**Kick-off: lidar robot vacuum cleaner that also mops**

Our customers have hard floors with a few rugs, and little time. They want one robot that sweeps, vacuums and mops in a single pass and finds its way by lidar. We plan 60,000 a year. It is a middle-priced product, so cost counts, but not above cleaning.

**Where it must go**
- Under furniture with 110 mm of clearance, and between chair legs 400 mm apart (flexible bristles not counted).
- Over rounded door sills 15 mm high.
- It must turn round on the spot in a dead end, stop at stairs and notice what it bumps into.

**What it must do**
- Sweep right into the corner of a room.
- Suction: 5,000 Pa at the source.
- Hold 400 ml of dust and 250 ml of water.
- Scrub the floor rather than only wipe it, with at least 5 N on the mop.
- Cross rugs with 7 mm of pile without wetting them.
- Run 90 minutes on a charge at normal suction.
- Weigh no more than 4 kg dry, so that it is easy to carry.
- Let the owner empty, refill and clean it without tools.

**What it must fit**
- Our 14.4 V lithium-ion battery platform.
- The existing dock: 19 V, 1 A, through two contacts 80 mm apart. They touch the robot's underside near its front, 10 mm above the floor.

**Means**
We mould plastics and assemble in house. Around us are the usual suppliers of machined, stamped, cast, extruded and bent metal, rubber, foam, textiles, springs, circuit boards, motors and cells.

Please come back with a layout, the main sizes and an honest list of what is not yet proven.

## Design

**A round body that still reaches the corner**

Turning in a dead end asks for a round plan. A D-shaped body 350 mm wide reaches corners better, but its own front corners swing at 247 mm radius. I take a circle of 350 mm, which passes the chair legs with 50 mm to spare.

In a room corner the circle stays far off: the corner lies 175 × √2 = 247 mm from the robot's centre. A fixed side brush must sit inside the bumper, with its hub at about 154 mm. With 80 mm of reach it ends at 234 mm, 13 mm short. Bristles long enough to reach would have 52 mm free instead of 38 mm and be about 2.5 times softer. So the brush sits on an arm of 48 mm that swings out 55°. Its hub then lies 183 mm out and the tips reach 263 mm.

A torsion spring of about 40 N mm pushes the arm out, and a crank on a small gear motor pushes it home. An arm struck from the front therefore yields. The drive runs along the arm through three idlers. An odd number turns brush and pivot pinion the same way, so only the difference of their torques loads the arm: 40 − 32 = 8 N mm at the rated load. An even number would give 72 N mm, more than the spring.

**Keeping the lidar under 110 mm**

The lid's top is at 82 mm. Were the lidar's base plate to stand on the deck, the turret would end at 112 mm. I sink the plate to 63 mm, so that bearing, belt and motor lie below deck level, and the turret ends at 97.5 mm. The beam leaves at 84.7 mm, between lid and cap. Four posts carry the cap. Each is 4 mm wide at 38 mm radius and hides about 6°, so some 336° stay free. The cap floats on springs over a switch, which reports a robot wedging itself under a sofa.

**Wheels on their gearboxes**

The wheels need travel for sills. A vertical slide needs guides above a wheel whose top is already at 70 mm, under a lid at 80 mm. Instead each gearbox is a swinging arm, 62.6 mm from pivot to axle. Dropping 30° gives 31 mm of travel.

- **Need:** mop friction of about 0.6 × 5.9 N plus rolling drag makes 5 N, or 0.09 N m a wheel at 35 mm radius.
- **Drive:** a 370-size motor through 12:48, 12:56 and 16:52 teeth, 60.7:1. Rated 0.3 N m gives 8.6 N a wheel, and 0.6 N m is the peak. At 80 rpm the robot moves at 0.29 m/s.
- **Bearing:** 40 N on one wheel puts 40 × 23 / 15.5 = 59 N on the 8 × 16 mm ball bearing, and about 6 MPa of bending in the acetal axle.
- **Spring:** stretched 32 mm at 0.3 N/mm it pulls 9.5 N, which is 9.5 × 33 / 62.6 = 5 N at the tyre. It is kept weak so that it does not lift the body off the mop. The price is grip: the spring presses a fully dropped wheel down with only about 2.3 N. Whether that will do on sills is open.

A caster carries the front. Its roller has only 11 mm radius, so its cheeks are runners that slope from 14 mm down to 3 mm and lift it on to a sill.

**Roller, bin and air**

A roller 152 mm long fits between the wheel housings. A 385-size motor drives it at 8.1:1, to about 1,000 rpm at 0.05 N m. The head floats on two pins, and a rubber bellows joins it to the bin well.

The bin could be a rear drawer, but the mop drive needs the rear. It drops in under the lid instead and lifts out by finger wells. Air goes from roller to bin, pleated filter, duct and blower, and out through foam at the right rear. The blower is bought: 40 W, 5,000 Pa, with its own driver.

**Scrubbing, and keeping rugs dry**

Two spinning discs would have to fit the 107 mm between front and rear edge of the mop's space, and clean at most 214 mm. One reciprocating pad there is about 300 mm wide. A crank of 4 mm throw moves it 8 mm, 900 times a minute. Friction asks 3.5 N × 4 mm = 14 N mm, against 20 N mm rated.

The whole gearbox slides up and down, guided by two steel rods. Two springs give 3.9 N and its weight, estimated at 0.2 kg, adds 2 N. A second crank of 5.5 mm throw lifts it 9 mm. Weight and compressed springs make 8 N, so it needs at most 44 N mm of the motor's rated 60.

**Water**

A diaphragm pump feeds four nozzles ahead of the pad. It delivers 100 ml/min, so it runs in short pulses. The full tank stands about 70 mm above the nozzles, or 0.007 bar. A valve that opens at 0.15 bar stops it from siphoning out.

**Power and wiring**

Ninety minutes at a budget of 3 A need 4.5 Ah. One string of four 2.6 Ah cells gives 52 minutes, so the pack is two strings: 5.2 Ah. The charger works without the controller, so a flat robot can start on the dock.

One main board lies over the battery, with plugs round its edges. Top shell and bumper have plugs of their own. Leads to the rear run between bin well and right wheel housing. Leads to top shell and bumper have slack, so that they are plugged in before these close.

**Walls and stairs**

The bumper moves 4 mm back. Its pegs run in diamond-shaped slots, which turn a sideways blow into rearward travel, so two optical switches see both. Six infrared sensors in the floor look for stairs.

**What 60,000 a year does to the shapes**

At this volume injection moulds pay for nearly every plastic piece.

- **ABS** for visible shells, **PC-ABS** for chassis and bin well, **glass-filled PA6** for most gearboxes and bearing seats, **clear PC** for the bin.
- Gears alternate between acetal and PA6, so that unlike plastics mesh. Only the side brush's three idlers, all PA6, run against each other.
- Walls are mostly 2 mm, 2.5 mm on the outer shell. Closely fitting faces have 0.6° of draft, and edges where mould halves shut on each other mostly lean 4°.
- The roller's core is sawn aluminium tube, and flat seals are die cut from sheet.

**Assembly and service**

Nearly everything goes into the chassis from above. The water hoses are clamped early, while their nipples stand free. Wheel housings, cleaning head, side brush, mop drive, bin well and blower follow, then the board. The top shell is built up separately, plugged in and held by eleven screws from below. The bumper slides on from the front. Battery, bottom cover, roller, mop pad and the side brush's bristle hub go in last.

The owner unclips the roller guard, tilts the roller 9° and pulls it off its square drive. The cloth peels off hook-and-loop tape.

**Check against the brief**

- **110 mm clearance:** met, 97.5 mm.
- **400 mm chair legs:** met, 350 mm. The extended arm stays inside that width.
- **Turning on the spot:** met with the arm home. The wheels' axis lies 18 mm behind the body's centre, so the front swings at 175 + 18 = 193 mm radius, which still fits a dead end 400 mm wide.
- **15 mm sills:** missed. The bumper's lower edge is at 13.5 mm, so a square step of 15 mm reads as a wall. Most rounded ones will too, as the runners follow some 20 mm behind that edge. Bumper edge, front rim of the bottom cover, and rim and runner tips of the caster fork must start above 15 mm, and the chassis floor over them must rise to make room. Farther back, the bottom cover hangs at only 10 mm, the lifted pad at 9 mm and the roller guard lower still, and each can lie on the sill; the wheels then have just their springs' 2.3 to 5 N each for grip. Wheel springs and clearance under all three have to be worked out before release. Climbing is still to be tested.
- **Stairs and bumps:** to be tested.
- **Corner:** met in reach, 263 mm against 247 mm. A stalled brush loads the arm with about as much as its spring gives, so it may fold in; the spring and the current at which the brush motor is cut off must still be matched.
- **5,000 Pa:** met as the blower's rating; less arrives at the floor.
- **Dust, 400 ml:** met, about 440 ml after filter and finger wells.
- **Water, 250 ml:** met, about 310 ml (6,200 mm² × 53 mm, less draft and drain tube).
- **Mop force, 5 N:** to be tested. I estimate 5.9 N, and 5.4 N when the pad follows the floor 2 mm down.
- **7 mm pile:** missed at the rug's edge. The 9 mm of lift, less about 1.2 mm of play at the pad's corners, clears the pile. But when the wheels have left the rug, the pad still hangs over it, and pile and backing together may touch the cloth. Only 9 − 1.2 − 7 = 0.8 mm is left for the backing, and most are thicker. The lift must exceed pile, backing and play together, and the lidar must rise with it, because the lifted mop motor already ends just under the lidar's board. The turret has 110 − 97.5 = 12.5 mm to spare; crank throw, motor and room under the chassis have to be worked out.
- **90 minutes:** to be tested; 5.2 Ah / 3 A = 104 minutes. At full suction the blower alone takes 2.8 A, and the run is shorter.
- **4 kg:** met, 3.3 kg.
- **No tools:** met for bin, filter, roller and cloth, and for refilling the tank. Missed for the side brush, which a screw holds. Its hub must snap on instead, and its hold has to be tested. But whoever pulls the hub off also pulls at the brush gear, which only the arm's 1.5 mm cover keeps up, and the cover's screws sit 19 mm short of it. At 20 N the cover would sag by more than the 1.8 mm that the gear reaches over its pin. How to hold the cover beside the gear has to be worked out first. The tank is screwed in too and can only be rinsed in place. Is that enough for you, or must it lift out, at the price of a new top shell and a hose coupling?
- **Battery platform and dock:** met, 14.4 V, contacts 80 mm apart at 10 mm height.
- **60,000 a year:** the processes suit it.
- **Middle price:** not costed.

The model that follows does not yet have the higher front, wheel springs and ground clearance fit for sills, the greater mop lift or the snap-on brush. All of these hold up its release, because without them the robot stops at sills, wets rugs and needs a screwdriver to clean its side brush.

design.py (build123d, millimetres) builds the pieces and their assembly, and ends with product, the parts list, where each made piece names the folder of its shop programs. Its other words: bodies: what moves as one, the first standing still; joins: how the copies of a body hold; joints: a tree, each at 0 in the pose drawn; stops: copies that meet at the end of a range; loops: pins that close a linkage; couples: gears, screws, belts and cables; followers: pushed along until they touch; rolls: how it runs on the floor; springs: their two ends; cables: drawn only; order: each copy with the way it comes from, and how far; show: about six seconds of the product at work; along: threaded on before the wire is fixed; bends: pressed aside as the other moves; yearly: how many are made in a year; spec: the ratings, loads, sizes and flows of such a product; drives: what moves each axis. Part 1 of 5:

FILE: design.py
"""Round lidar vacuum and mopping robot. The front is -y, the robot's left +x."""

import functools
import math

from build123d import *
from build123d.topology import topo_explore_connected_faces


# Mouldings and screws
WALL = 2
SKIN = 2.5  # outer wall of shell and bumper
DRAFT, FREE_DRAFT = 0.6, 1.5  # the second where nothing fits closely
SHUT_OFF = 4  # lean of the edges along which a mould's halves shut on each other
SHUT_SLOPE = math.tan(math.radians(SHUT_OFF))
CORNER_R = 1  # inside corners between walls
SEAL_CORNER_R = 1.5  # outside they have one wall more, but only this where a gasket needs the land
GATE_RELIEF, GATE_RELIEF_DEPTH = 8, 0.6  # room for the vestige of a neighbour's sprue
PLAY = 0.25  # between mouldings that run or slide together
PRESS = 0.04  # interference of a press fit
PILOT = {2: 1.6, 2.5: 2.0, 3: 2.4}  # cored holes for thread-forming screws
CLEAR = {1.6: 1.8, 2: 2.3, 2.5: 2.8, 3: 3.3}
BOSS = {2: 4.6, 2.5: 5.6, 3: 6.4}
SEAT = 0.12  # play in a glued seat
PIN_D, PIN_SEAT = 2, 1.98  # ISO 2338 pins that the gears run on

# Heights
COVER_Z = 10  # ground clearance
FLOOR_Z = 16  # underside of the chassis
FLOOR_TOP = FLOOR_Z + WALL
DECK_Z = 75.5
DECK_TOP = DECK_Z + WALL
RIM_Z = 80
CREASE_Z = 68
LID_Z = 80
LID_TOP = LID_Z + WALL
HEIGHT = 97.5

# Body
BODY_R = 175
WALL_R = 174
CREASE_R = 173.5
RIM_R = 168
GROOVE_R = 161
SPRUE_AT = (0, -30)
SHELL_Y, END_DRAFT = -1, 0.7  # where the rear wall ends
END_PARTING_R, END_LEAN, END_BEVEL = 173.6, 3, 30  # the bevel on the inner edge of its ends
VENT_ANGLE, VENT_Z, VENT_PITCH, VENT_W, VENT_H, VENTS = -122, 21, 4.8, 34, 3, 8  # exhaust slots
REAR_WALL_TOP = 33
POST_Z = 64  # the chassis posts meet the shell's bosses
SHELL_POSTS = [(-33, -134), (33, -134), (87, -120), (-72, -56), (0, -56), (72, -56), (-160, 7), (160, 7), (-108, 64), (-26, 159), (104, 122)]

# Bumper
BUMPER_Y = -6
BUMPER_TRAVEL = 4
BUMPER_SIDE, BUMPER_SLANT = 2, 2.2  # a blow from the side moves it so far across and so far back
STRIP_Z, STRIP_TOP, STRIP_R, STRIP_IN = 13.5, 24.5, 170, 159
NOTCH_ANGLE, NOTCH_FOOT, NOTCH_HEAD, NOTCH_Z = -44.5, 66, 58, 32
FRONT_WINDOW = (0, 47.5, 36, 13.5, 2)  # angle, height, width, height of the pane, corner
SIDE_WINDOW = (-71, 37.5, 38, 13, 3.5)
FRAME_W, FRAME_DEPTH = 3, 0.7
STRIP_SCREW_R = 168.3
STRIP_SCREWS = {"long": [-22, 14, 48, 78], "short": [-60.5, -80]}
STRIP_BOSS_TOP = 32
GUIDE_PEG = (160.8, -13)  # the strips' pegs run in slots of the chassis
PEG_D = 4.5
LEAF_PAD_Y, LEAF_PAD_W = -167, 30
FLAG_X, FLAG_Y, FLAG_Z, FLAG_H = 72, -136.5, 58, 6  # fins that break the optical switches
BUMP_SWITCH_Y, BUMP_SWITCH_Z = -135, 69
FORK_GAP, FORK_LEG, FORK_HOLES, FORK_FLANGE = 7, 4.4, 21, 2.5  # slotted optical switches

SENSOR_DEPTH, SENSOR_W, SENSOR_H = 6.5, 24, 9  # the sensors behind the panes

# Lid, front panel and key
LID_R = 154
SEAM_Y, SEAM_GAP = -78, 0.5
SLOT_R = 41
HINGE_X, HINGE_Y, HINGE_Z, HINGE_W, HINGE_PIN, HINGE_PIN_L = 41, -83, DECK_TOP, 34, 3.6, 2.5
HINGE_ARC, LID_OPEN = (7.4, 10.2), 99
TROUGH_R, TROUGH_FRONT, TROUGH_WALL = 10.7, 2.4, 1.5  # the hinges swing in closed troughs
PANEL_SCREWS = [(-72, -88.5), (0, -88.5), (72, -88.5), (-48, -122), (48, -122)]
PANEL_BOSS_Z = 74
KEY_Y, KEY_SIDE, KEY_CORNER = -119, 32, 3
KEY_FLOAT, KEY_TRAVEL = 0.25, 0.5  # the key stands on its switch, which makes at 0.25
RING_Y, RING_D, DOT_D = -112, 19, 13
KEY_BOARD_Z, KEY_BOARD, KEY_BOARD_HOLES, KEY_SWITCH_H = 68.9, (44, 22), 34, 7
BOARD_T, BOARD_CORNER = 1.6, 3
SPEAKER_AT, SPEAKER_D = (-40, -35), 28
MAIN_SWITCH_AT, MAIN_SWITCH_Z, MAIN_SWITCH_HOLES, KNOB, KNOB_TRAVEL = (-74, -31), 70.5, 15, 3, 3  # under the lid

# Turret
LIDAR_Y = 114
CAP_R, CAP_TOP_R, CAP_BEVEL_Z, CAP_RIM_Z = 38.3, 35, 92.5, 90.5
CAP_RING, CAP_RING_Z, CAP_POST_W, CAP_TRAVEL = (38.8, 40.4), 81, 4, 1.4
LIDAR_SCREWS = [(x, y) for x in (-31, 31) for y in (-33, 33)]
LIDAR_BASE_Z = 63
CAP_SWITCH_AT = (-43, 0)
LIDAR_R, LIDAR_TOP, ROTOR_Z, BELT_Z = 33.5, 93.5, 72.5, 69
BELT_D, ROTOR_PULLEY, MOTOR_PULLEY, LIDAR_MOTOR_Y = 1.5, 54, 10, 40
LIDAR_BEARING_Z, LINK_Z, LINK_SCREWS = 66, 61, [(-33.5, -4.5), (-33.5, 4.5)]
INDEX_R, INDEX_TEETH, INDEX_TOOTH, ZERO_TOOTH = 21, 15, 3.6, 1.6
RANGER_Z, RANGER_SCREWS, HOOD_SCREWS, HOOD_POST_Z = 78.5, [(-15, -6), (15, -6)], [(-25.5, -8), (25.5, -8)], 88

# Bought motors: can, length, boss, boss height, shaft, shaft length, screw pitch, thread
MOTOR_370 = (24.4, 30.8, 6.4, 1.6, 2, 10, 17, 2)
MOTOR_385 = (27.7, 37.8, 10, 2, 2.3, 11.5, 16, 2.5)
MOTOR_500 = (32, 18, 6.4, 1.6, 2, 9, 17, 2)
MOTOR_300 = (24.4, 12.3, 6, 1.2, 2, 8, 17, 2)
N20_SHAFT, N20_FLAT, N20_SHAFT_L, N20_HOLES, N20_PLATE = 3, 2.5, 10, 9, 1.5
BEARING = {"683": (3, 7, 3), "684": (4, 9, 4), "688": (8, 16, 5), "6803": (17, 26, 5)}
SWITCH, SWITCH_FOOT, SWITCH_HOLES = (12.8, 6.5, 5.8), 1.5, 6.5
LEVER_HINGE, LEVER_L, LEVER_T, LEVER_LIFT, LEVER_TRAVEL = (-5.4, 5.3), 10.8, 0.3, 12.5, 10.5

# Gears: module, teeth, shift
MOTOR_PINION, FIRST_WHEEL, FIRST_PINION = (0.5, 12, 0.3), (0.5, 48, -0.3), (0.6, 12, 0.3)
SECOND_WHEEL, SECOND_PINION, AXLE_WHEEL = (0.6, 56, -0.3), (0.8, 16, 0.3), (0.8, 52, -0.3)
ROLLER_PINION, ROLLER_WHEEL, ROLLER_STEP, ROLLER_IDLER, ROLLER_GEAR = (0.6, 12, 0.3), (0.6, 40, -0.3), (0.6, 14, 0.2), (0.6, 20, -0.2), (0.6, 34, 0.2)
PIVOT_WHEEL, PIVOT_PINION, BRUSH_IDLER, BRUSH_GEAR = (0.6, 60, -0.3), (0.8, 16, 0), (0.8, 14, 0), (0.8, 20, 0)
CRANK_WHEEL = (0.5, 96, -0.3)
PINION_L, PINION_Z, FIRST_GEAR_L = 4.5, 3.3, 9.3
GEAR_GATE_R = {"first": 3.3, "second": 4, "step": 2.9, "roller idler": 3, "brush idler": 4}  # the gates lie outside the bosses that the gears run on
GATE_TRACK, GATE_TRACK_DEPTH = 1.4, 0.3  # the floor is sunk under a gate, and this much beyond its middle


def centres(a, b):
    return a[0] * (a[1] + b[1]) / 2


# Drive wheels
AXLE_Y, WHEEL_R, WHEEL_W, RIM_OUT, LUGS = 18, 35, 17, 30.5, 22  # the axle lies behind the centre of mass, tank and bin full
FIRST_X = centres(MOTOR_PINION, FIRST_WHEEL)
SECOND_X = FIRST_X + centres(FIRST_PINION, SECOND_WHEEL)
ARM_L = SECOND_X + centres(SECOND_PINION, AXLE_WHEEL)
PIVOT_Y, ARM_X, ARM_DEPTH, ARM_DROP = AXLE_Y - ARM_L, 125.5, 12, 30
ARM_OUTLINE, ARM_PINS = [(0, 0, 15.3), (ARM_L, 0, 23.7)], [(FIRST_X, 0), (SECOND_X, 0)]
ARM_SCREWS = [(-11.8, 0), (ARM_L + 18, -18), (ARM_L + 18, 18)]
SLEEVE_D, SLEEVE_L, STUB_D, HORN_L, HORN_ROOT, HORN_TIP = 29, 23.5, 8, 33, 9, 3.5
WHEEL_Z, AXLE_FLATS, AXLE_END, GEAR_FLOOR = -1.5, 6, -13, 2.5
FINGER_R, FINGER_D, FINGER_L = 29.5, 3, 7.5  # a finger on the horn presses the lift-off switch at the end of the drop
HOUSING_X, HOUSING_Y, HOUSING_ROOF, HOUSING_TOP, DOME_Y = (102.5, 144.5), (-63, 57.5), 58.8, 74, -14
HOUSING_SCREWS = [(112, -67), (133, -67), (148.5, 49)]
HOOK_Y, WHEEL_SWITCH_AT = 40, (127, -29.3)
WHEEL_SPRING = (0.8, 7.2, 46, 48.5)  # wire, outside, coils, free length; at most 6 N at the tyre, so that the arms stay on their stops while the mop presses

# Caster
CASTER_Y, CASTER_D, CASTER_TRAIL, CASTER_R, CASTER_W = -131, 38, 5.5, 11, 15.2
CASTER_SKIRT, CASTER_ROOF, SOCKET_ROOF, SOCKET_TOP, STEM_D = 14, 24.5, 29, 39, 4
CASTER_FLOAT = 0.6  # between roller and cheek, more than the vestige of its gate
RUNNER_NOSE, RUNNER_Z = -16.5, 3  # the cheeks are runners that lift the roller on to a sill

# Cleaning head
ROLLER_Y, ROLLER_R, ROLLER_X, TUBE_D, TUBE_BORE, CORE_D, FIN_TWIST, FINS = -6, 20, (-81, 71), 16, 14, 20, 50, 3
BACKING_W, BACKING_T = 3.6, 0.7  # woven backing of the bristle rows
CHAMBER_X, CHAMBER_Y, CHAMBER_Z, CHAMBER_ROOF = (-85, 75), (-36, 15.5), 7, 41.8
THROAT_X, THROAT_Y, THROAT_Z = 34, (3, 15), 46
HEAD_PIVOT, HEAD_ARM_X, HEAD_PIN, HEAD_FLOAT = (-53, 24), 30, 4, 4
PIVOT_CAP_X, PIVOT_CAP_HOLES = 35, 9
LATCH_X, LATCH_W, LATCH_Z = (-58, 48), 12, 17
GUARD_BARS, GUARD_OPENING, LIP_H = (-26, 26), 17, 4.5  # the bars count from the roller's middle
RAMP_Y, RAMP_Z = -50, 11  # the guard's nose lies inside the bottom cover
REST_X, REST_W = (-76, 66), 8  # lugs on which the head hangs
BOOT_WALL, BOOT_PRELOAD = 0.8, 0.2
CASE_X, CASE_ANGLE, CASE_DEPTH = 82, 115, 11.8
DOG, DOG_X, ROLLER_TILT = 6, (68.5, 73.8), 9  # the roller tilts on the short dog to come out
DOG_LEAD, DOG_LAND, DOG_PLAY, ROLLER_PULL = 0.5, 3, 0.6, 5.2  # the play in the socket allows that tilt
IDLER_X = centres(ROLLER_GEAR, ROLLER_IDLER)
STEP_X = IDLER_X + centres(ROLLER_IDLER, ROLLER_STEP)
ROLLER_MOTOR_X = STEP_X + centres(ROLLER_WHEEL, ROLLER_PINION)
CASE_OUTLINE = [(0, 0, 13.4), (STEP_X, 0, 15.2), (ROLLER_MOTOR_X, 0, 13), (STEP_X, 0, 15.2)]
CASE_EARS, CASE_SCREWS = [(6, -18), (4, 18)], [(ROLLER_MOTOR_X + 9.5, 0), (14, -10.6), (14, 10.6)]

# Side brush
BRUSH_PIVOT, BRUSH_ANGLE, BRUSH_SWING = (-80, -120), 195, 55
IDLERS = 3  # an odd number turns brush and pivot pinion the same way, so that a fifth of the brush's torque acts on the arm
IDLERS_X = [centres(PIVOT_PINION, BRUSH_IDLER) + k * centres(BRUSH_IDLER, BRUSH_IDLER) for k in range(IDLERS)]
BRUSH_ARM = IDLERS_X[-1] + centres(BRUSH_IDLER, BRUSH_GEAR)
BRUSH_OUTLINE = [(0, 0, 11.5), (BRUSH_ARM, 0, 13)]
BRUSH_ARM_Z, BRUSH_ARM_RIM, BRUSH_ARM_TOP, FELT_T = 18.3, 19.8, 27.3, 1
BRUSH_ARM_SCREWS = [(sum(IDLERS_X[1:]) / 2, y) for y in (-8.8, 8.8)]
PIN_SLOT = 0.4  # how much longer than wide the cover's slots are
TRUNNION_D, SHAFT_D, SQUARE, TAIL_L, TAIL_T = 12, 6, 4.4, 43, 3
BRUSH_CASE_Z, BRUSH_BUSH_TOP, BRUSH_LID_Z = 31.5, 35.5, 44.7
FIRST_BEARING, MOTOR_BEARING = 150, 120
BRUSH_TOWERS = [(-55, -126), (-88, -69.5), (-62, -71)]
CRANK_REACH, CRANK_PIN, SWING_MOTOR_Z = 28, 4, 37.8
HOME_Z, SWING_STOP = FLOOR_TOP + 2.2, (18.6, 21)
SWING_SPRING = (0.9, 8.3, 3, 1, 16, 65)  # wire, coil radius, turns, pitch, legs, degrees of preload
HUB_D, HUB_Z, BRUSH_KNEE, BRUSH_R, BRUSH_POSE, TUFT_D, TUFT_Z = 25, 11.5, 37, 80, 183, 2.2, 1.8

# Mop
MOP_Y, MOP_R, CLOTH_T, CARRIER_T, MOP_STROKE = 59, 166, 3, 1.8, 8
MOP_LIFT, MOP_FLOAT = 9, 2  # travel above and below the plane of the wheels
TAPE, TAPE_T, TAPES = (70, 16), 0.75, [(-80, 73), (0, 73), (80, 73), (0, 151.5)]  # hook-and-loop tape holds the cloth
CRANK_Y = 122
MOP_MOTOR_Y = CRANK_Y - centres(MOTOR_PINION, CRANK_WHEEL)
TRAY_X, TRAY_Y, YOKE_Z, YOKE_TOP, MOP_LID_Z = 27.5, (81, 151), 20, 24.6, 30.5
YOKE_WAIST = YOKE_Z + 1.5
YOKE_Y, YOKE_LEGS, LEG_Z = (87.5, 144.5), [(x, y) for x in (-17, 17) for y in (96, 137)], 7.5
MOP_RODS, MOP_ROD, MOP_ROD_Z, ROD_PLAY, ROD_GRIP = [(-31.5, 126), (31.5, 126)], (4, 45), 7, 0.15, 6.5  # the rods run in chassis and lift bracket, 31 apart
MOP_SCREWS = [(x, y) for x in (-29.3, 29.3) for y in (100, 147)]
MOP_SPRING = (0.4, 6, 11, 33.5)  # the two springs and the drive's weight press the cloth down with 5.9 N
LIFT_X, LIFT_Y, LIFT_Z, LIFT_THROW = 8, 137, 52.5, (MOP_LIFT + MOP_FLOAT) / 2  # the mop rises freely under the crank
LIFT_TURN = math.degrees(math.acos(1 - MOP_FLOAT / LIFT_THROW))  # the cloth meets the floor; for mopping, the crank turns back by this and lets go
LIFT_HOOK_X, LIFT_HOOK_Y, LIFT_HOOK_Z = (-6.6, -2.4), (130.3, 140), LIFT_Z - LIFT_THROW + MOP_FLOAT + CRANK_PIN / 2
BRACKET_Z, BRACKET_TOP, CRADLE_L, CRADLE_W, CRADLE_H = 47, 49.5, 6, 10.6, 13
LIFT_SWITCH_AT, LIFT_SWITCH_Z, LIFT_FLAG_TOP = (-19, 137), 50.5, 40
LIFT_TOWERS = [(-32.3, 113), (32.3, 113), (20, 156.5)]

# Bin and air path
BIN_X, BIN_FRONT, BIN_STEP, BIN_REAR, BIN_WALL, BIN_GAP = 93, 0, 26.7, 70, 1.5, 0.8
SHELF_Z, BIN_SHELF_Z, BIN_RIM = 53, 56.4, 76.4
GASKET_T, BIN_CORD = 1.2, 1.6  # foam seals, squeezed by a third
OUTLET_SEAL, OUTLET_RECESS = 2, 0.7  # a foam frame of square section, squeezed by a quarter
BIN_SPRUE_AT = (0, BIN_STEP + 10)
BIN_CAM_X, WELL_PEGS, WELL_PEG_D = 60, [(0, 60), (-70, 60)], 5
BIN_LATCHES = [(0, BIN_FRONT, -90), (-50, BIN_REAR, 90), (50, BIN_REAR, 90)]  # place on the bin's wall and way out; the first has the thumb tab
BIN_LATCH_W, BIN_LATCH_Z, BIN_LEDGE, TAB_OUT, TAB_Z = 10, 69.4, 1.4, 5, 61
OUTLET_X, OUTLET_Z, FILTER_T = (-82, -16), (27, 54), 10
BLOWER_AT, BLOWER_Z, BLOWER_H, BLOWER_INLET, DUCT_TOP = (-72, 118.5), 34.5, 22, 32, 33
BLOWER_EARS = [(45, 37.5), (180, 34.5), (-35, 40.5)]  # angle, radius
DUCT_D, DUCT_SCREWS = 55, [(-93, 94), (-41.5, 110)]
EXHAUST_X, EXHAUST_Y, EXHAUST_R, EXHAUST_TOP, EXHAUST_WALL = -110, (73.2, 111), 170.9, BLOWER_Z + BLOWER_H, 2.2
BLOWER_MOUTH, MUFFLER_X, MUFFLER_T, EXHAUST_SEAL = (-36.2, -17), -126, 10, 3

# Water
TANK_X, TANK_Y, TANK_STEP, TANK_R, TANK_TOP, TANK_WALL = 41.2, 74, (106, 58.5), 167, 72.3, 1.4
TANK_SCREWS = [(60, 108), (122, 72), (58, 143)]
FILLER_D, FILLER_AT, FILLER_SEAL, TANK_VENT = 24, (85, 102), 2, (60, 125)
DRAIN_AT, DRAIN_D, SPIGOT_D, TANK_PEG_D = (105, 102), 6, 9.4, 4  # water that misses the filler runs out under the robot
HOSE_X, HOSE_D, HOSE_BORE, BARB_D, BARB_Z = 99.8, 4, 2.5, 2.8, 23
SPRAY_Y, SPRAY_W, NOZZLES_X, NOZZLE_D, NOZZLE_Z, ORIFICE = 45, 8, (-81, -27, 27, 81), 4.5, 8, 0.4
NOZZLE_HOLE = 9  # in the bottom cover; the spray bar's own screws place it
SPRAY_SCREWS = [(-99, 52.5), (99, 52.5)]
VALVE_Y, VALVE_D, VALVE_L = -51, 5.2, 10
NOZZLE_SEAL, NOZZLE_GROOVE = (3, 1), (0.8, 2.3)  # O-ring 3 x 1
PUMP_AT, PUMP_D, PUMP_L, PUMP_PORTS, PUMP_TOWERS = (106, -74, 58), 20, 40, 8, [(120, -78), (120, -91)]

# Chassis, supply and sensors
CHASSIS_R, COVER_R, COVER_REAR = 162.3, 156.8, 54
COVER_CORNER = 38  # outside the wheels it ends ahead of the housings' rear screws
COVER_SCREWS = [(70, -128), (-19, -112.5), (-52, -56), (52, -56), (-150, -4), (150, -4), (-99.2, 29), (99.2, 29)]
BATTERY_AT, BATTERY, BAY_ROOF = (22, -86.5), (135, 38, 38), 51.5
SOCKET_AT, SOCKET, BLADES_Y = (97, -76), (9, 14), (-3, 0, 3)  # a pod beyond the cells plugs on to three blades in an annex of the bay
POD_W, POD_H, ANNEX_ROOF = 17, 18, 31.5
BOARD_AT, BOARD, BOARD_Z, BOARD_SCREWS = (16, -95), (124, 64), 60, [(x, y) for x in (-28, 58) for y in (-103, -80)]
PLUGS = {  # on the main board: the edge, by its outward angle, and the place along it
    "mop": (90, -33), "blower": (90, -15), "roller": (90, 10.5), "lidar": (90, 21), "deck": (90, 32), "thermistor": (90, 40.5), "left wheel": (90, 52.5),
    "battery": (0, -76), "pump": (0, -92), "left sensors": (0, -108),
    "right sensors": (-90, -21.5), "front sensors": (-90, -11.5), "bumper": (-90, 0), "bumper switches": (-90, 11.5), "key": (-90, 22.1), "dock": (-90, 52),
    "right wheel": (180, -95.5), "side brush": (180, -112),
}
PLUG_Z, KEY_PLUG_X, RADIO_SOCKET = 64, 9, (50, -91)
DROP_SENSOR, DROP_SENSORS = (20, 9), [(-50.6, -139, -20), (50.6, -139, 20), (-150.3, -24, 90), (150.3, -24, 90), (-157, 31, 90), (157, 31, 90)]
CARPET_AT, CARPET_D = (105, -96), 14
CONTACTS, CONTACT_W, CONTACT_CROWN, CONTACT_HOLES, CONTACT_T = [(-40, -118), (40, -118)], 12, 16, 23, 0.4
LEAF_T, LEAF_W, LEAF_BEND, LEAF_ROOT, LEAF_ARM, LEAF_ANGLE, LEAF_X = 0.25, 8, 1.2, 11, 25, 38, 29
CAP_SPRING = (0.5, 8.2, 2.5, 11.5)
ANTENNA_AT = (100, -35)


# Outlines


def around(angle, r, centre=(0, 0)):
    """The point r from centre, angle counted from +x."""
    return centre[0] + r * math.cos(math.radians(angle)), centre[1] + r * math.sin(math.radians(angle))


def on_rim(angle, r):
    """The point r from the robot's centre, angle counted from the front toward the left."""
    return around(angle - 90, r)


def facing(angle, r, z):
    """The upright plane that looks outward at that point of the rim."""
    return Plane(origin=(*on_rim(angle, r), z), x_dir=(*around(angle, 1), 0), z_dir=(*on_rim(angle, 1), 0))


def slide_way(angle):
    """Side cores draw along the robot's axes."""
    return 90 * round(angle / 90)


def through_wall(angle, z):
    """The upright plane at that point of the rim that looks along its side core."""
    return Plane(origin=(*on_rim(angle, WALL_R), z), x_dir=(*around(slide_way(angle), 1), 0), z_dir=(*on_rim(slide_way(angle), 1), 0))


def both(points):
    """The points with their mirror images in x."""
    return [(s * p[0], *p[1:]) for p in points for s in (-1, 1)]


def rect(x0, x1, y0, y1, r=0):
    with BuildSketch() as outline:
        with Locations(((x0 + x1) / 2, (y0 + y1) / 2)):
            RectangleRounded(abs(x1 - x0), abs(y1 - y0), r) if r else Rectangle(abs(x1 - x0), abs(y1 - y0))
    return outline.sketch


def rects(points, w, h, r=0, turn=0):
    with BuildSketch() as outline:
        with Locations(*[Location((*p[:2], 0), p[2] if len(p) > 2 else turn) for p in points]):
            RectangleRounded(w, h, r) if r else Rectangle(w, h)
    return outline.sketch


def discs(d, *points):
    with BuildSketch() as outline:
        with Locations(*(points or [(0, 0)])):
            Circle(d / 2)
    return outline.sketch


def poly(points, r=0):
    area = sum(a[0] * b[1] - b[0] * a[1] for a, b in zip(points, [*points[1:], points[0]]))
    with BuildSketch() as outline:
        Polygon(*(points if area > 0 else points[::-1]), align=None)
        if r:
            fillet(outline.vertices(), r)
    return outline.sketch


def hull(*circles, grow=0):
    """The outline of a belt round circles (x, y, r), listed anticlockwise."""
    circles, runs = [(x, y, r + grow) for x, y, r in circles], []
    for (x, y, r), (u, v, s) in zip(circles, [*circles[1:], circles[0]]):
        runs.append(math.degrees(math.atan2(v - y, u - x) - math.acos((r - s) / math.hypot(u - x, v - y))))
    with BuildSketch() as outline:
        with BuildLine():
            for k, (x, y, r) in enumerate(circles):
                start, sweep_angle, following = runs[k - 1], (runs[k] - runs[k - 1]) % 360, circles[(k + 1) % len(circles)]
                ThreePointArc(*[around(start + f * sweep_angle, r, (x, y)) for f in (0, 0.5, 1)])
                Line(around(runs[k], r, (x, y)), around(runs[k], following[2], following[:2]))
        make_face()
    return outline.sketch


def rounded(outline, r):
    """The outline with all its sharp corners rounded."""
    face = outline.faces()[0]
    sharp = []
    for corner in face.vertices():
        ways = [e.tangent_at(0 if (e.position_at(0) - Vector(corner)).length < 1e-4 else 1) for e in face.edges() if any((Vector(v) - Vector(corner)).length < 1e-4 for v in e.vertices())]
        if len(ways) == 2 and abs(ways[0].dot(ways[1])) < 0.995:
            sharp.append(corner)
    return Sketch([face.fillet_2d(r, sharp)])


def grown(outline, by):
    return Sketch([Face(f.outer_wire().offset_2d(by)) for f in outline.faces()])


def flats(d, across):
    """A round section with two flats."""
    return discs(d) & rect(-d, d, -across / 2, across / 2)


def open_seat(d, centre, foot):
    """A round seat that is open down to foot, between leaning flanks."""
    shoulders = [around(angle, d / 2, centre) for angle in (180 - SHUT_OFF, SHUT_OFF)]
    spread = (shoulders[0][1] - foot) * SHUT_SLOPE
    return discs(d, centre) + poly([*shoulders, (shoulders[1][0] + spread, foot), (shoulders[0][0] - spread, foot)])


def teeth(module, count, shift=0.0):
    """A 20 degree involute gear, one tooth on +x, thinned for 0.16 modules of backlash a pair."""
    pitch = module * count / 2
    base, root, tip = pitch * math.cos(math.radians(20)), pitch - module * (1.25 - shift), pitch + module * (1 + shift)
    involute = lambda r: math.tan(a := math.acos(min(base / r, 1))) - a
    half = lambda r: math.degrees((math.pi / 2 + 2 * shift * math.tan(math.radians(20)) - 0.08) / count + involute(pitch) - involute(r))
    low = base if base > root + 0.1 * module else root
    flank = lambda side: Edge.make_three_point_arc(*[around(side * half(r), r) for r in (low, (low + tip) / 2, tip)])
    tooth = [flank(-1), Edge.make_line(around(-half(tip), tip), around(half(tip), tip)), flank(1), Edge.make_line(around(half(low), root), around(360 / count - half(low), root))]
    if low > root:
        tooth += [Edge.make_line(around(side * half(low), root), around(side * half(low), low)) for side in (-1, 1)]
    face = Face(Wire.combine([edge.rotate(Axis.Z, 360 * k / count) for k in range(count) for edge in tooth])[0])
    return Sketch([face if face.normal_at().Z > 0 else -face])


def meshed(turn, gear, other, bearing):
    """The angle at which the other gear, which lies at that bearing, meshes with a gear that stands at turn."""
    return bearing + 180 + (180 + (bearing - turn) * gear[1]) / other[1]


# Features

ALONG_X = Plane.YZ.location


def edges_at(edges, z):
    return edges.filter_by_position(Axis.Z, z - 0.01, z + 0.01)


def inside_corners(edges, z):
    """Those of the edges in which a wall meets a floor or roof at z."""
    square = lambda edge, faces: abs(faces[0].normal_at(edge @ 0.5).dot(faces[-1].normal_at(edge @ 0.5))) < 0.1
    return [edge for edge in edges_at(edges, z) if square(edge, [Face(f) for f in topo_explore_connected_faces(edge)]) and edge.is_interior]


def prism(outline, z0, z1, draft=None, r=0):
    """The outline drawn from z0 to z1 and narrowing on the way; steps up to 3 high stay square. r rounds the edges at z1."""
    draft, solids = (DRAFT if abs(z1 - z0) > 3.001 else 0) if draft is None else draft, []
    for face in outline.faces():
        solid = Solid.extrude(face.moved(Location((0, 0, z0))), (0, 0, z1 - z0))
        sides = [f for f in solid.faces() if abs(f.normal_at().Z) < 0.01]
        solids.append(solid.draft(sides, Plane((0, 0, z0), z_dir=(0, 0, z1 - z0)), draft) if draft else solid)
    return [solid.fillet(r, edges_at(solid.edges(), z1)) if r else solid for solid in solids]


def stepped(low, tall, z0, step, z1, r, r_step):
    """Two outlines drawn from z0, to the step and to z1; r rounds their ends, r_step the corner between them."""
    solid = prism(low, z0, step, r=r)[0].fuse(prism(tall, z0, z1, r=r)[0]).solid()
    return solid.fillet(r_step, inside_corners(solid.edges(), step))


def profiled(solids, profile):
    """What lies of the solids within a profile in y and z."""
    through = prism(profile, -200, 200, 0)[0].moved(ALONG_X)
    return [solid.intersect(through).solid() for solid in solids]


def pad(outline, z0, z1, draft=None, on=Plane.XY, mode=Mode.ADD, r=0):
    add([solid.moved(on.location) for solid in prism(outline, z0, z1, draft, r)], mode=mode)


def pocket(outline, z0, z1, draft=None, on=Plane.XY, r=0):
    """Its mouth is at z0, its floor at z1."""
    pad(outline, z0, z1, draft, on, Mode.SUBTRACT, r)


def holes(points, d, z0, z1, on=Plane.XY):
    pocket(discs(d, *points), z0, z1, 0, on)


def spun(profile, arc=360, start=0):
    """The profile (r, z) turned about z."""
    return Solid.revolve(Face(Wire.make_polygon([(*around(start, r), z) for r, z in profile])), arc, Axis.Z)


def turned(profile, points=((0, 0),), mode=Mode.ADD, on=Plane.XY):
    solid = spun(profile)
    add([solid.moved(on.location * Location((*p, 0))) for p in points], mode=mode)


def bores(points, d, z0, z1, lead=0.3, on=Plane.XY):
    """Holes from their mouth at z0 to z1, with a lead-in."""
    step = math.copysign(lead, z1 - z0)
    turned([(0, z0), (d / 2 + lead, z0), (d / 2, z0 + step), (d / 2, z1), (0, z1)], points, Mode.SUBTRACT, on)


def pegs(points, d, z0, z1, lead=0.3, on=Plane.XY):
    """Pins from their root at z0 to their chamfered tip at z1."""
    step = math.copysign(lead, z1 - z0)
    turned([(0, z0), (d / 2, z0), (d / 2, z1 - step), (d / 2 - lead, z1), (0, z1)], points, Mode.ADD, on)


def bosses(points, size, z0, z1, depth=None, draft=DRAFT):
    """Screw bosses from their root at z0 to their face at z1, cored down to the root unless a depth is given."""
    pad(discs(BOSS[size] + abs(z1 - z0) * draft / 30, *points), z0, z1, draft if abs(z1 - z0) > 3.001 else 0)
    bores(points, PILOT[size], z1, z1 + math.copysign(depth, z0 - z1) if depth else z0)


def gate_relief(at, z, way, d=GATE_RELIEF):
    """A shallow dish in the face at z, opposite the sprue of the piece that lies against it."""
    pocket(discs(d, at), z, z + way * GATE_RELIEF_DEPTH, 60)


def gate_track(at, gear):
    """The sunk round in a gearbox's floor over which that gear's gate runs."""
    pocket(discs(2 * (GEAR_GATE_R[gear] + GATE_TRACK), at), WALL, WALL - GATE_TRACK_DEPTH)


def towers(points, d, z1, size, grip=8):
    """Tall bosses on the chassis floor, cored from below, with a pilot in the top."""
    pad(discs(d, *points), FLOOR_TOP, z1)
    pocket(discs(d - 3.2, *points), FLOOR_Z, z1 - grip)
    bores(points, PILOT[size], z1, z1 - grip)


# Shell


def rim_profile(foot):
    """The wall with its bevel, from the outer edge of the rim down to foot and up again inside."""
    lean = (WALL_R - CREASE_R) / (CREASE_Z - STRIP_TOP)
    outer = CREASE_R + lean * (CREASE_Z - foot)
    return [(RIM_R - 1, RIM_Z), (RIM_R + 0.4, RIM_Z - 0.9), (CREASE_R - 0.4, CREASE_Z + 0.3), (CREASE_R, CREASE_Z), (outer, foot), (outer - SKIN, foot), (CREASE_R - SKIN, CREASE_Z - 1.5), (RIM_R - 1.9, RIM_Z - WALL)]


def at_latches(reach, width, inside=-1, latches=BIN_LATCHES):
    """A rectangle at each latch of the bin, from inside to reach, counted outward from its wall."""
    return rects([(*around(way, (inside + reach) / 2, (x, y)), way) for x, y, way in latches], reach - inside, width)


def latch_room():
    return at_latches(BIN_LEDGE + 2.2, BIN_LATCH_W + 6.6, latches=BIN_LATCHES[1:])


def tab_room():
    return at_latches(BIN_LEDGE + TAB_OUT + 0.8, BIN_LATCH_W + 6.6, latches=BIN_LATCHES[:1])


def bin_opening():
    return rect(-BIN_X - BIN_GAP, BIN_X + BIN_GAP, BIN_FRONT - BIN_GAP, BIN_REAR + BIN_GAP, 6.5) + latch_room() + tab_room()


def filler_opening(grow=0):
    return hull((*FILLER_AT, FILLER_D / 2 + 2.5), (*DRAIN_AT, 6), grow=grow)


def vent_slots():
    return rects([(0, k * VENT_PITCH) for k in range(VENTS)], VENT_W, VENT_H, 1)


def hinge_cradles(half_width):
    return rects(both([(HINGE_X, HINGE_Y)]), HINGE_W + 2 * HINGE_PIN_L + 3, 2 * half_width)


def hinge_troughs(wall, top):
    """The rooms in which the hinges swing, or their outsides with a wall."""
    r, half = TROUGH_R + wall, HINGE_W / 2 + 2 * PLAY + wall
    section = discs(2 * r, (HINGE_Y, HINGE_Z)) + rect(HINGE_Y - r, HINGE_Y + r, HINGE_Z, HEIGHT)
    drum = prism(section, -100, 100, 0)[0].moved(ALONG_X)
    return [prism(rect(x - half, x + half, HINGE_Y - TROUGH_FRONT - wall, HINGE_Y + r + 1), top, HINGE_Z - r - 1)[0].intersect(drum).solid() for x in (-HINGE_X, HINGE_X)]


def main_switch_screws():
    return [around(a, MAIN_SWITCH_HOLES / 2, MAIN_SWITCH_AT) for a in (0, 180)]


def end_y(z):
    """The drafted ends of the rear wall."""
    return SHELL_Y - 0.3 + (z - FLOOR_Z + 1) * math.tan(math.radians(END_DRAFT))


def rear_half():
    low, high = FLOOR_Z - 1, RIM_Z + 1
    return prism(poly([(end_y(high), high), (end_y(low), low), (200, low), (200, high)]), -200, 200, 0)[0].moved(ALONG_X)


def parting_r(z):
    """The mould parts across each end of the rear wall, from near its outside at the foot to its inside under the crease."""
    return END_PARTING_R - (z - FLOOR_Z) * math.tan(math.radians(END_LEAN))


def end_bevels():
    """Inside that line the ends are bevelled, so that they draw with the core."""
    foot, head = [Vector(parting_r(z), end_y(z), z) for z in (FLOOR_Z - 1, CREASE_Z - 1.5)]
    way = Vector(around(180 - END_BEVEL, 1))
    wedge = Solid.extrude(Face(Wire.make_polygon([foot - way, foot + 5 * way, foot + 5 * way - Vector(0, 4)])), head - foot)
    return [wedge, wedge.mirror(Plane.YZ)]


def make_top_shell():
    lidar = [(x, LIDAR_Y + y) for x, y in LIDAR_SCREWS]
    switches = both([(FLAG_X + s * FORK_HOLES / 2, BUMP_SWITCH_Y) for s in (-1, 1)])
    with BuildPart() as shell:
        turned([(0, DECK_TOP), (GROOVE_R - 0.5, DECK_TOP), (GROOVE_R, RIM_Z), *rim_profile(FLOOR_Z), (GROOVE_R + WALL, RIM_Z - WALL), (GROOVE_R + 1.5, DECK_Z), (0, DECK_Z)])
        add(rear_half(), mode=Mode.INTERSECT)
        add(end_bevels(), mode=Mode.SUBTRACT)
        pad(discs(2 * (RIM_R - WALL + BUMPER_SLANT - BUMPER_TRAVEL), (0, BUMPER_SLANT)) & rect(-200, 200, -200, SHELL_Y + 1), DECK_Z, DECK_TOP)  # the deck runs on under the bumper's rim
        pocket(bin_opening() + discs(2 * CAP_RING[1] + 2 * PLAY, (0, LIDAR_Y)) + filler_opening(), DECK_Z, DECK_TOP)
        pocket(vent_slots(), 0, -42, 0, through_wall(VENT_ANGLE, VENT_Z).offset(22))
        bosses(SHELL_POSTS, 3, DECK_Z, POST_Z)
        bosses(lidar, 2.5, DECK_Z, LIDAR_BASE_Z + WALL)
        bosses(switches, 2, DECK_Z, BUMP_SWITCH_Z)
        bosses(both([(KEY_BOARD_HOLES / 2, RING_Y)]), 2, DECK_Z, KEY_BOARD_Z + BOARD_T, 5.5)
        holes([(0, RING_Y)], RING_D + 1, DECK_Z, DECK_TOP)
        pad(discs(BOSS[2] + 4, *PANEL_SCREWS), DECK_Z, PANEL_BOSS_Z - 1.5)  # cups that locate the front panel's bosses
        pocket(discs(BOSS[2] + 0.6, *PANEL_SCREWS), DECK_TOP, PANEL_BOSS_Z)
        holes(PANEL_SCREWS, CLEAR[2], PANEL_BOSS_Z - 1.5, PANEL_BOSS_Z)
        pad(hinge_cradles(4), DECK_Z - 2, HINGE_Z + HINGE_PIN / 2, 0)  # cradles for the lid's pins, which the front panel caps
        add(hinge_troughs(TROUGH_WALL, DECK_Z))  # they keep a spill off the main board
        groove = discs(HINGE_PIN + PLAY, (HINGE_Y, HINGE_Z)) + rect(HINGE_Y - (HINGE_PIN + PLAY) / 2, HINGE_Y + (HINGE_PIN + PLAY) / 2, HINGE_Z, LID_Z)
        for x in (-HINGE_X, HINGE_X):
            pocket(groove, x - HINGE_W / 2 - HINGE_PIN_L - PLAY, x + HINGE_W / 2 + HINGE_PIN_L + PLAY, 0, Plane.YZ)
        add(hinge_troughs(0, LID_Z), mode=Mode.SUBTRACT)
        bosses(main_switch_screws(), 2, DECK_Z, MAIN_SWITCH_Z, 6)
        pocket(rects([MAIN_SWITCH_AT], KNOB + KNOB_TRAVEL + 0.8, KNOB + 0.8, 0.4), DECK_Z, DECK_TOP)
        pad(rects(both([(50, BIN_FRONT - BIN_GAP - WALL - 0.8)]), 70, 1.4), DECK_Z, DECK_Z - 3)  # lips hold the bin well against the duct
        pad(discs(SPEAKER_D + 3.4, SPEAKER_AT) - discs(SPEAKER_D + 0.3, SPEAKER_AT), DECK_Z, DECK_Z - 3)
        holes([SPEAKER_AT] + [around(60 * k, 4.6, SPEAKER_AT) for k in range(6)] + [around(30 * k + 15, 9.4, SPEAKER_AT) for k in range(12)], 3, DECK_Z, DECK_TOP)
        pad(rects([(0, -66), (0, -20)], 190, 1.4) + rects(both([(94.3, -43)]), 1.4, 46), DECK_Z, DECK_Z - 1.5)  # stiffening ribs
        pad(discs(4, SPRUE_AT) + (discs(GATE_RELIEF + 4, SPRUE_AT) - discs(GATE_RELIEF + 1, SPRUE_AT)), DECK_TOP, LID_Z)  # a ring round the sprue's stub carries the middle of the lid
    return shell.part


def lid_outline(grow=0):
    slot = discs(2 * (SLOT_R - grow), (0, LIDAR_Y)) + rect(grow - SLOT_R, SLOT_R - grow, LIDAR_Y, 200)
    return (discs(2 * (LID_R + grow)) & rect(-200, 200, SEAM_Y + SEAM_GAP / 2, 200)) - slot


def top_disc():
    """Lid and front panel are cut from one disc with a rounded edge and a low skirt."""
    return [(0, LID_TOP), (LID_R - 1, LID_TOP), (LID_R - 0.3, LID_TOP - 0.3), (LID_R - 0.08, LID_TOP - 1), (LID_R, DECK_TOP), (LID_R - 1.4, DECK_TOP), (LID_R - 1.5, LID_Z), (0, LID_Z)]


def make_lid():
    front = SEAM_Y + SEAM_GAP / 2
    with BuildPart() as lid:
        turned(top_disc())
        pad(lid_outline(1) - rect(-200, 200, -200, front), DECK_TOP - 1, LID_TOP + 1, 0, mode=Mode.INTERSECT)
        pocket(discs(2 * SLOT_R, (0, LIDAR_Y)) + rect(-SLOT_R, SLOT_R, LIDAR_Y, 200), DECK_TOP, LID_TOP, 0)
        pocket(poly([(front, LID_TOP - 0.7), (front + 1.3, LID_Z), (front + 2.3, DECK_TOP), (front, DECK_TOP)]), -LID_R, LID_R, 0, Plane.YZ)  # clears the panel as it opens
        pad(rects(both([(HINGE_X + s * (HINGE_W / 2 + 0.7), HINGE_Y + 15) for s in (-1, 1)]), 1.2, 8), LID_Z, LID_Z - 1.5)  # ribs locate the hinges
        pad(rects(both([(118, 10)]), 1.2, 150) + rect(-118, 118, -56.6, -55.4), LID_Z, LID_Z - 2)
        gate_relief(SPRUE_AT, LID_Z, 1)
    return lid.part


def make_lid_hinge():
    """A swan neck that turns about z; x runs rearward and y up."""
    inner, outer = HINGE_ARC
    under = LID_Z - HINGE_Z
    with BuildPart() as hinge:
        neck = (discs(2 * outer) - discs(2 * inner)) & rect(0, outer, -outer, under)
        pad(neck + rect(-1.4, 1.4, 0.15 - outer, 0) + discs(HINGE_PIN + 0.5) + rect(inner, 19.5, under - 1.8, under), 0, HINGE_W / 2)
        pegs([(0, 0)], HINGE_PIN, HINGE_W / 2, HINGE_W / 2 + HINGE_PIN_L)
        mirror(about=Plane.XY)
    return hinge.part


def diamond(grow=0):
    return rects([(0, KEY_Y)], KEY_SIDE + 2 * grow, KEY_SIDE + 2 * grow, KEY_CORNER + grow, 45)


def make_front_panel():
    with BuildPart() as panel:
        turned(top_disc())
        pad(rect(-200, 200, -200, SEAM_Y - SEAM_GAP / 2), DECK_TOP - 1, LID_TOP + 1, 0, mode=Mode.INTERSECT)
        pocket(diamond(PLAY), LID_Z, LID_TOP)
        hinges = rects(both([(HINGE_X, HINGE_Y)]), HINGE_W + 1, 30)
        pad(rect(-85, 85, SEAM_Y - 14, SEAM_Y - SEAM_GAP / 2) - hinges, LID_Z, HINGE_Z + HINGE_PIN / 2 + 0.1)  # caps the hinge pins, which lift against it when the lid meets its stop
        bosses(PANEL_SCREWS, 2, LID_Z, PANEL_BOSS_Z, draft=FREE_DRAFT)
    return panel.part


def make_key():
    with BuildPart() as key:
        pad(diamond(), LID_Z, LID_TOP)
        pad(diamond() - diamond(-1.5), LID_Z, LID_Z - KEY_FLOAT)
        pad(diamond(1.5) - diamond(-1.5), LID_Z - KEY_FLOAT, LID_Z - 1.3)  # flange, trapped under the panel
        pad(rects([(0, KEY_Y - 16), *both([(16, KEY_Y)])], 2, 2), LID_Z, DECK_TOP + KEY_TRAVEL)  # feet stop it on the deck
        holes([(0, RING_Y)], RING_D, LID_Z - 1.3, LID_TOP)
    return key.part


def make_light_guide():
    tip = KEY_BOARD_Z + BOARD_T + KEY_SWITCH_H
    r = RING_D / 2 - 0.1
    with BuildPart() as guide:
        turned([(0, tip), (1.5, tip), (1.6, LID_Z - 1), (r - 0.3, LID_Z - 1), (r, LID_Z - 0.7), (r, LID_TOP), (DOT_D / 2, LID_TOP), (DOT_D / 2, LID_TOP - 1.4), (0, LID_TOP - 1.4)])
        gate_relief((0, 0), LID_TOP - 1.4, -1, 3.5)
    return guide.part


def make_key_centre():
    with BuildPart() as centre:
        pegs([(0, 0)], DOT_D - SEAT, LID_TOP, LID_TOP - 1.4)
    return centre.part


def make_turret_cap():
    inner, outer = CAP_RING
    with BuildPart() as cap:
        turned([(0, HEIGHT), (CAP_TOP_R - 0.8, HEIGHT), (CAP_TOP_R + 0.4, HEIGHT - 0.6), (CAP_R - 0.1, CAP_BEVEL_Z), (CAP_R, CAP_RIM_Z), (CAP_R - 1.8, CAP_RIM_Z), (CAP_R - 1.9, CAP_BEVEL_Z - 0.3), (CAP_TOP_R - 0.8, HEIGHT - 1.8), (0, HEIGHT - 1.8)])
        fillet(edges_at(cap.edges(), HEIGHT - 1.8).filter_by(GeomType.CIRCLE), CORNER_R)
        turned([(inner, CAP_RING_Z), (outer - 0.1, CAP_RING_Z), (outer, DECK_Z), (outer, DECK_Z - 1.8), (inner + 0.1, DECK_Z - 1.8)])
        post = [(CAP_R - 1.8, CAP_RIM_Z), (CAP_R, CAP_RIM_Z), (inner + 0.4, CAP_RING_Z), (inner + 0.4, CAP_RING_Z - 2), (CAP_R - 1.3, CAP_RING_Z - 2)]
        blades = prism(rects([(*around(a, CAP_R), a) for a in range(45, 360, 90)], 8, CAP_POST_W), CAP_RIM_Z, CAP_RING_Z - 2, 1)
        add([blade.intersect(spun(post)).solid() for blade in blades])
        pad(discs(10.5, *LIDAR_SCREWS) + rects([CAP_SWITCH_AT], 10, 9, 2) - discs(2 * outer - 1), DECK_Z - 1.8, DECK_Z)  # ears slide on the shell's bosses
        holes(LIDAR_SCREWS, BOSS[2.5] + 0.5, DECK_Z - 1.8, DECK_Z)
    return cap.part


# Bumper


def notch():
    """The side brush's gateway, as seen from outside."""
    return poly([(-NOTCH_FOOT / 2 - 1.5, STRIP_Z - 6), (NOTCH_FOOT / 2 + 1.5, STRIP_Z - 6), (NOTCH_HEAD / 2, NOTCH_Z), (-NOTCH_HEAD / 2, NOTCH_Z)], 3.5)


def pane(window, grow=0):
    return rects([(0, 0)], window[2] * math.cos(math.radians(window[0] - slide_way(window[0]))) + 2 * grow, window[3] + 2 * grow, window[4] + grow)


def make_bumper():
    screws = [on_rim(a, STRIP_SCREW_R) for a in STRIP_SCREWS["long"] + STRIP_SCREWS["short"]]
    with BuildPart() as bumper:
        turned([(GROOVE_R, RIM_Z), *rim_profile(STRIP_TOP), (GROOVE_R, RIM_Z - WALL)])
        pad(rect(-200, 200, -200, BUMPER_Y), 0, HEIGHT, 0, mode=Mode.INTERSECT)
        pocket(notch(), 0, -20, 0, facing(NOTCH_ANGLE, BODY_R + 1, 0))
        for window in FRONT_WINDOW, SIDE_WINDOW:
            pocket(pane(window), 9, -13, 0, through_wall(*window[:2]))
        frame = prism(pane(FRONT_WINDOW, FRAME_W), 0, -10, 0)[0].moved(facing(0, BODY_R, FRONT_WINDOW[1]).location)
        add(frame.cut(spun([(0, STRIP_TOP), (WALL_R - FRAME_DEPTH, STRIP_TOP), (CREASE_R - FRAME_DEPTH, CREASE_Z), (0, CREASE_Z)])), mode=Mode.SUBTRACT)
        webs = [(*on_rim(a, STRIP_SCREW_R + 2.6), a) for a in STRIP_SCREWS["long"] + STRIP_SCREWS["short"]]
        pad(discs(BOSS[2], *screws) + rects(webs, 2, 2.6), STRIP_BOSS_TOP, STRIP_TOP)
        bores(screws, PILOT[2], STRIP_TOP, STRIP_BOSS_TOP - 1.2)
        root = -math.sqrt((CREASE_R - 1) ** 2 - FLAG_X**2)
        pad(rects(both([(FLAG_X, FLAG_Z + FLAG_H / 2)]), 1.8, FLAG_H + 0.4), -root, -FLAG_Y, 0.8, Plane.XZ)
    return bumper.part

def strip(which):
    screws = [on_rim(a, STRIP_SCREW_R) for a in STRIP_SCREWS[which]]
    side = 1 if which == "long" else -1
    with BuildPart() as band:
        section = [(STRIP_IN, STRIP_Z), (STRIP_R - 1, STRIP_Z), (STRIP_R + 0.6, STRIP_Z + 1), (BODY_R, STRIP_TOP - 1), (BODY_R, STRIP_TOP), (BODY_R - 2.2, STRIP_TOP), (STRIP_R - 1, STRIP_Z + WALL), (STRIP_IN, STRIP_Z + WALL)]
        add(spun(section, 90 - side * NOTCH_ANGLE, NOTCH_ANGLE - 90 if side > 0 else -180))
        fillet(edges_at(band.edges(), STRIP_Z + WALL).sort_by(SortBy.LENGTH)[-1], CORNER_R)
        pad(rect(-200, 200, -200, BUMPER_Y), 0, HEIGHT, 0, mode=Mode.INTERSECT)
        pocket(notch(), 0, -30, 0, facing(NOTCH_ANGLE, BODY_R + 1, 0))
        pocket(brush_sweep(1.2 + (BUMPER_TRAVEL if side > 0 else BUMPER_SIDE)) & discs(2 * STRIP_R), STRIP_Z, STRIP_TOP, 0)
        pad(discs(7, *screws), STRIP_Z + WALL, STRIP_TOP)
        pocket(discs(4.4, *screws), STRIP_Z, STRIP_TOP - 1.5)
        holes(screws, CLEAR[2], STRIP_TOP - 1.5, STRIP_TOP)
        pegs([(side * GUIDE_PEG[0], GUIDE_PEG[1])], PEG_D, STRIP_Z + WALL, FLOOR_TOP + 0.5)
        if side > 0:
            pad(rect(-LEAF_PAD_W / 2, LEAF_PAD_W / 2, LEAF_PAD_Y - 1.4, LEAF_PAD_Y), STRIP_Z + WALL, STRIP_TOP)  # the springs bear here
    return band.part


def make_long_strip():
    return strip("long")


def make_short_strip():
    return strip("short")


def collar_back(window):
    return -SENSOR_DEPTH - abs(math.tan(math.radians(window[0] - slide_way(window[0])))) * SENSOR_W / 2


def behind_wall(window, depth):
    """What lies that deep behind the bumper's face, as the window sees it."""
    angle, z = window[:2]
    return spun([(0, STRIP_TOP), (WALL_R - depth, STRIP_TOP), (CREASE_R - depth, CREASE_Z), (0, CREASE_Z)], 60, angle - 120).moved(through_wall(angle, z).location.inverse())


def window_pane(window, sunk):
    """A pane that looks along z, with a flange behind the bumper's wall and a collar for its sensor."""
    inside, back = functools.partial(behind_wall, window), collar_back(window)
    with BuildPart() as glass:
        add(prism(pane(window, -0.1), -15, 10, 0)[0].intersect(inside(sunk)).solid().cut(inside(SKIN + 0.05)))
        add(prism(pane(window, 2), -15, 10, 0)[0].intersect(inside(SKIN + 0.05)).solid().cut(inside(SKIN + 1.3)))
        add(prism(rects([(0, 0)], SENSOR_W + 4, SENSOR_H + 4, 3), 6, back)[0].intersect(inside(SKIN + 0.5)))
        add(prism(rects([(0, 0)], SENSOR_W, SENSOR_H, 1), back, 6)[0].intersect(inside(SKIN + 0.6)), mode=Mode.SUBTRACT)
    return glass.part


def make_front_window():
    return window_pane(FRONT_WINDOW, FRAME_DEPTH + 0.1)


def make_side_window():
    return window_pane(SIDE_WINDOW, 0.2)


# Gears


def gear(*rims, hub=None, bore=PIN_D + 0.1):
    """Toothed rims (gear, z0, z1) on a hub (diameter, z0, z1); wide rims are dished to a web."""
    for spec, z0, z1 in rims:
        pad(teeth(*spec), z0, z1, 0)
        inside = spec[0] * (spec[1] - 2.5) - 3.4
        if inside > 17 and z1 - z0 > 3.2:
            for face, floor in (z0, (z0 + z1) / 2 - 1.1), (z1, (z0 + z1) / 2 + 1.1):
                pocket(discs(inside) - discs(12.4), face, floor)
    if hub:
        pad(discs(hub[0]), *hub[1:], 0)
    if bore:
        holes([(0, 0)], bore, -50, 50)


def make_motor_pinion():
    with BuildPart() as pinion:
        gear((MOTOR_PINION, 0, PINION_L), bore=MOTOR_370[4] - PRESS)
    return pinion.part


def make_first_gear():
    with BuildPart() as wheel:
        gear((FIRST_WHEEL, 1.8, 4.8), (FIRST_PINION, 4.8, FIRST_GEAR_L), hub=(8, 0, 1.8))
    return wheel.part


def make_second_gear():
    with BuildPart() as wheel:
        gear((SECOND_PINION, 0, 5.8), (SECOND_WHEEL, 5.8, 8.9), hub=(5, 8.9, FIRST_GEAR_L))
    return wheel.part


def make_axle_gear():
    bore, _, width = BEARING["688"]
    with BuildPart() as wheel:
        gear((AXLE_WHEEL, 2.7, 7.7), bore=None)
        pad(discs(10.6), 2.7, 0, FREE_DRAFT)
        pad(discs(bore + PRESS / 2), 0, -width, 0)
        pad(flats(bore, AXLE_FLATS), -width, AXLE_END, 1)
        pegs([(0, 0)], 7, 7.7, ARM_DEPTH + WALL)  # journal in the cover
        pocket(discs(4.6), ARM_DEPTH + WALL, -3, 1)
        bores([(0, 0)], PILOT[3], AXLE_END, -3)
    return wheel.part


# Wheel modules


def motor_seat(motor, at, z0, z1, turn=90):
    """Holes for a motor's boss and its two screws."""
    holes([at], motor[2] + 0.1, z0, z1)
    holes([around(turn + a, motor[6] / 2, at) for a in (0, 180)], CLEAR[motor[7]], z0, z1)


def arm_outline():
    return hull(*ARM_OUTLINE) + discs(6, *ARM_SCREWS[1:])


def make_wheel_arm():
    pins, axle = ARM_PINS, (ARM_L, 0)
    _, outside, width = BEARING["688"]
    with BuildPart() as arm:
        pad(arm_outline(), 0, ARM_DEPTH)
        pocket(hull(*ARM_OUTLINE, grow=-1.7) - discs(6, *ARM_SCREWS), ARM_DEPTH, WALL, r=CORNER_R)
        pad(discs(SLEEVE_D + 0.3), 0, -SLEEVE_L)  # the sleeve round the motor is the inner pivot
        pocket(discs(MOTOR_370[0] + 0.9), -SLEEVE_L, 0, r=CORNER_R)
        motor_seat(MOTOR_370, (0, 0), 0, WALL)
        gate_track(pins[0], "first")
        gate_track(pins[1], "second")
        pad(discs(4.6, *pins), WALL - GATE_TRACK_DEPTH, GEAR_FLOOR - 0.1)
        pad(discs(4.6, *pins), 0, -1.2)
        bores(pins, PIN_SEAT, GEAR_FLOOR - 0.1, 0)
        pad(discs(outside + 4, axle), 0, -width)
        fillet(inside_corners(arm.edges(Select.LAST), 0), CORNER_R)
        bores([axle], outside + SEAT, -width, 0)
        holes([axle], 13, 0, WALL)
        bores(ARM_SCREWS, PILOT[2], ARM_DEPTH, ARM_DEPTH - 7.5)
    return arm.part


def finger(up=1):
    """It leans forward with the wheel up, and as far back with the wheel dropped."""
    return around(up * (90 + ARM_DROP / 2), FINGER_R)


def arm_cover(up):
    """The gear cover with the outer pivot and the horn that the spring pulls."""
    horn = [(0, 0, HORN_ROOT), (0, up * HORN_L, HORN_TIP), (*finger(up), FINGER_D / 2 + 1)]
    with BuildPart() as cover:
        pad(arm_outline() + hull(*horn[::up]), 0, WALL)
        pad(discs(FINGER_D, finger(up)), 0, -FINGER_L)
        pad(discs(12), WALL, 4.2)
        pegs([(0, 0)], STUB_D, 4.2, 7.2)
        pocket(discs(4.6), 0, 5.6)
        pad(discs(4.6, *ARM_PINS), WALL, WALL + 1.2)  # caps keep the gear pins in
        bores(ARM_PINS, PIN_D + 0.05, 0, WALL + 0.1)
        bores([(ARM_L, 0)], 7.2, 0, WALL)
        holes(ARM_SCREWS, CLEAR[2], 0, WALL)
        holes([(0, up * HORN_L)], 3, 0, WALL)
    return cover.part


def make_left_arm_cover():
    return arm_cover(1)


def make_right_arm_cover():
    return arm_cover(-1)


def rim_blank():
    """The wheel's rim, with keys that the tyre is moulded round."""
    return discs(2 * RIM_OUT) + rects([(*around(45 * k, RIM_OUT), 45 * k) for k in range(8)], 2, 2)


def make_wheel():
    far, face = WHEEL_Z - WHEEL_W, -BEARING["688"][2]
    with BuildPart() as wheel:
        pad(rim_blank(), far, WHEEL_Z)
        pocket(discs(2 * RIM_OUT - 4), WHEEL_Z, far + WALL, 1, r=CORNER_R)
        pad(discs(12.4), far + WALL, face - 1)
        pad(discs(10.4), face - 1, face, FREE_DRAFT)
        pad(rects([(*around(60 * k, 17.3), 60 * k) for k in range(6)], 23.5, 1.4), far + WALL, face - 4)  # spokes
        pocket(flats(BEARING["688"][0] + 0.1, AXLE_FLATS + 0.1), face, AXLE_END, 1)
        pocket(discs(8), far, AXLE_END - WALL)
        holes([(0, 0)], CLEAR[3], AXLE_END - WALL, AXLE_END)
    return wheel.part


def make_tyre():
    far, middle = WHEEL_Z - WHEEL_W, WHEEL_Z - WHEEL_W / 2
    with BuildPart() as tyre:
        for face, offset in (far, 0.5), (WHEEL_Z, 1.0):
            grooves = rects([(*around(a, WHEEL_R), a) for a in (360 * (k + offset) / LUGS for k in range(LUGS))], 3.6, 3.4)
            pad(discs(2 * WHEEL_R) - grooves, middle, face, 1.5)
        pocket(rim_blank(), far, WHEEL_Z)
    return tyre.part


def horn_stop():
    """How far behind the pivot the horn meets the end of its slot."""
    lean = math.radians(ARM_DROP) - math.asin((HORN_ROOT - HORN_TIP) / HORN_L)
    return (HORN_ROOT + (HOUSING_ROOF + WALL - WHEEL_R) * math.sin(lean)) / math.cos(lean)


def pivot_notch(d):
    """A seat for a pivot of the wheel arm, open downward; the outline lies in y and z."""
    return open_seat(d, (PIVOT_Y, WHEEL_R), FLOOR_TOP)


def switch_screws(at, turn=0):
    return [around(turn + a, SWITCH_HOLES / 2, at) for a in (0, 180)]
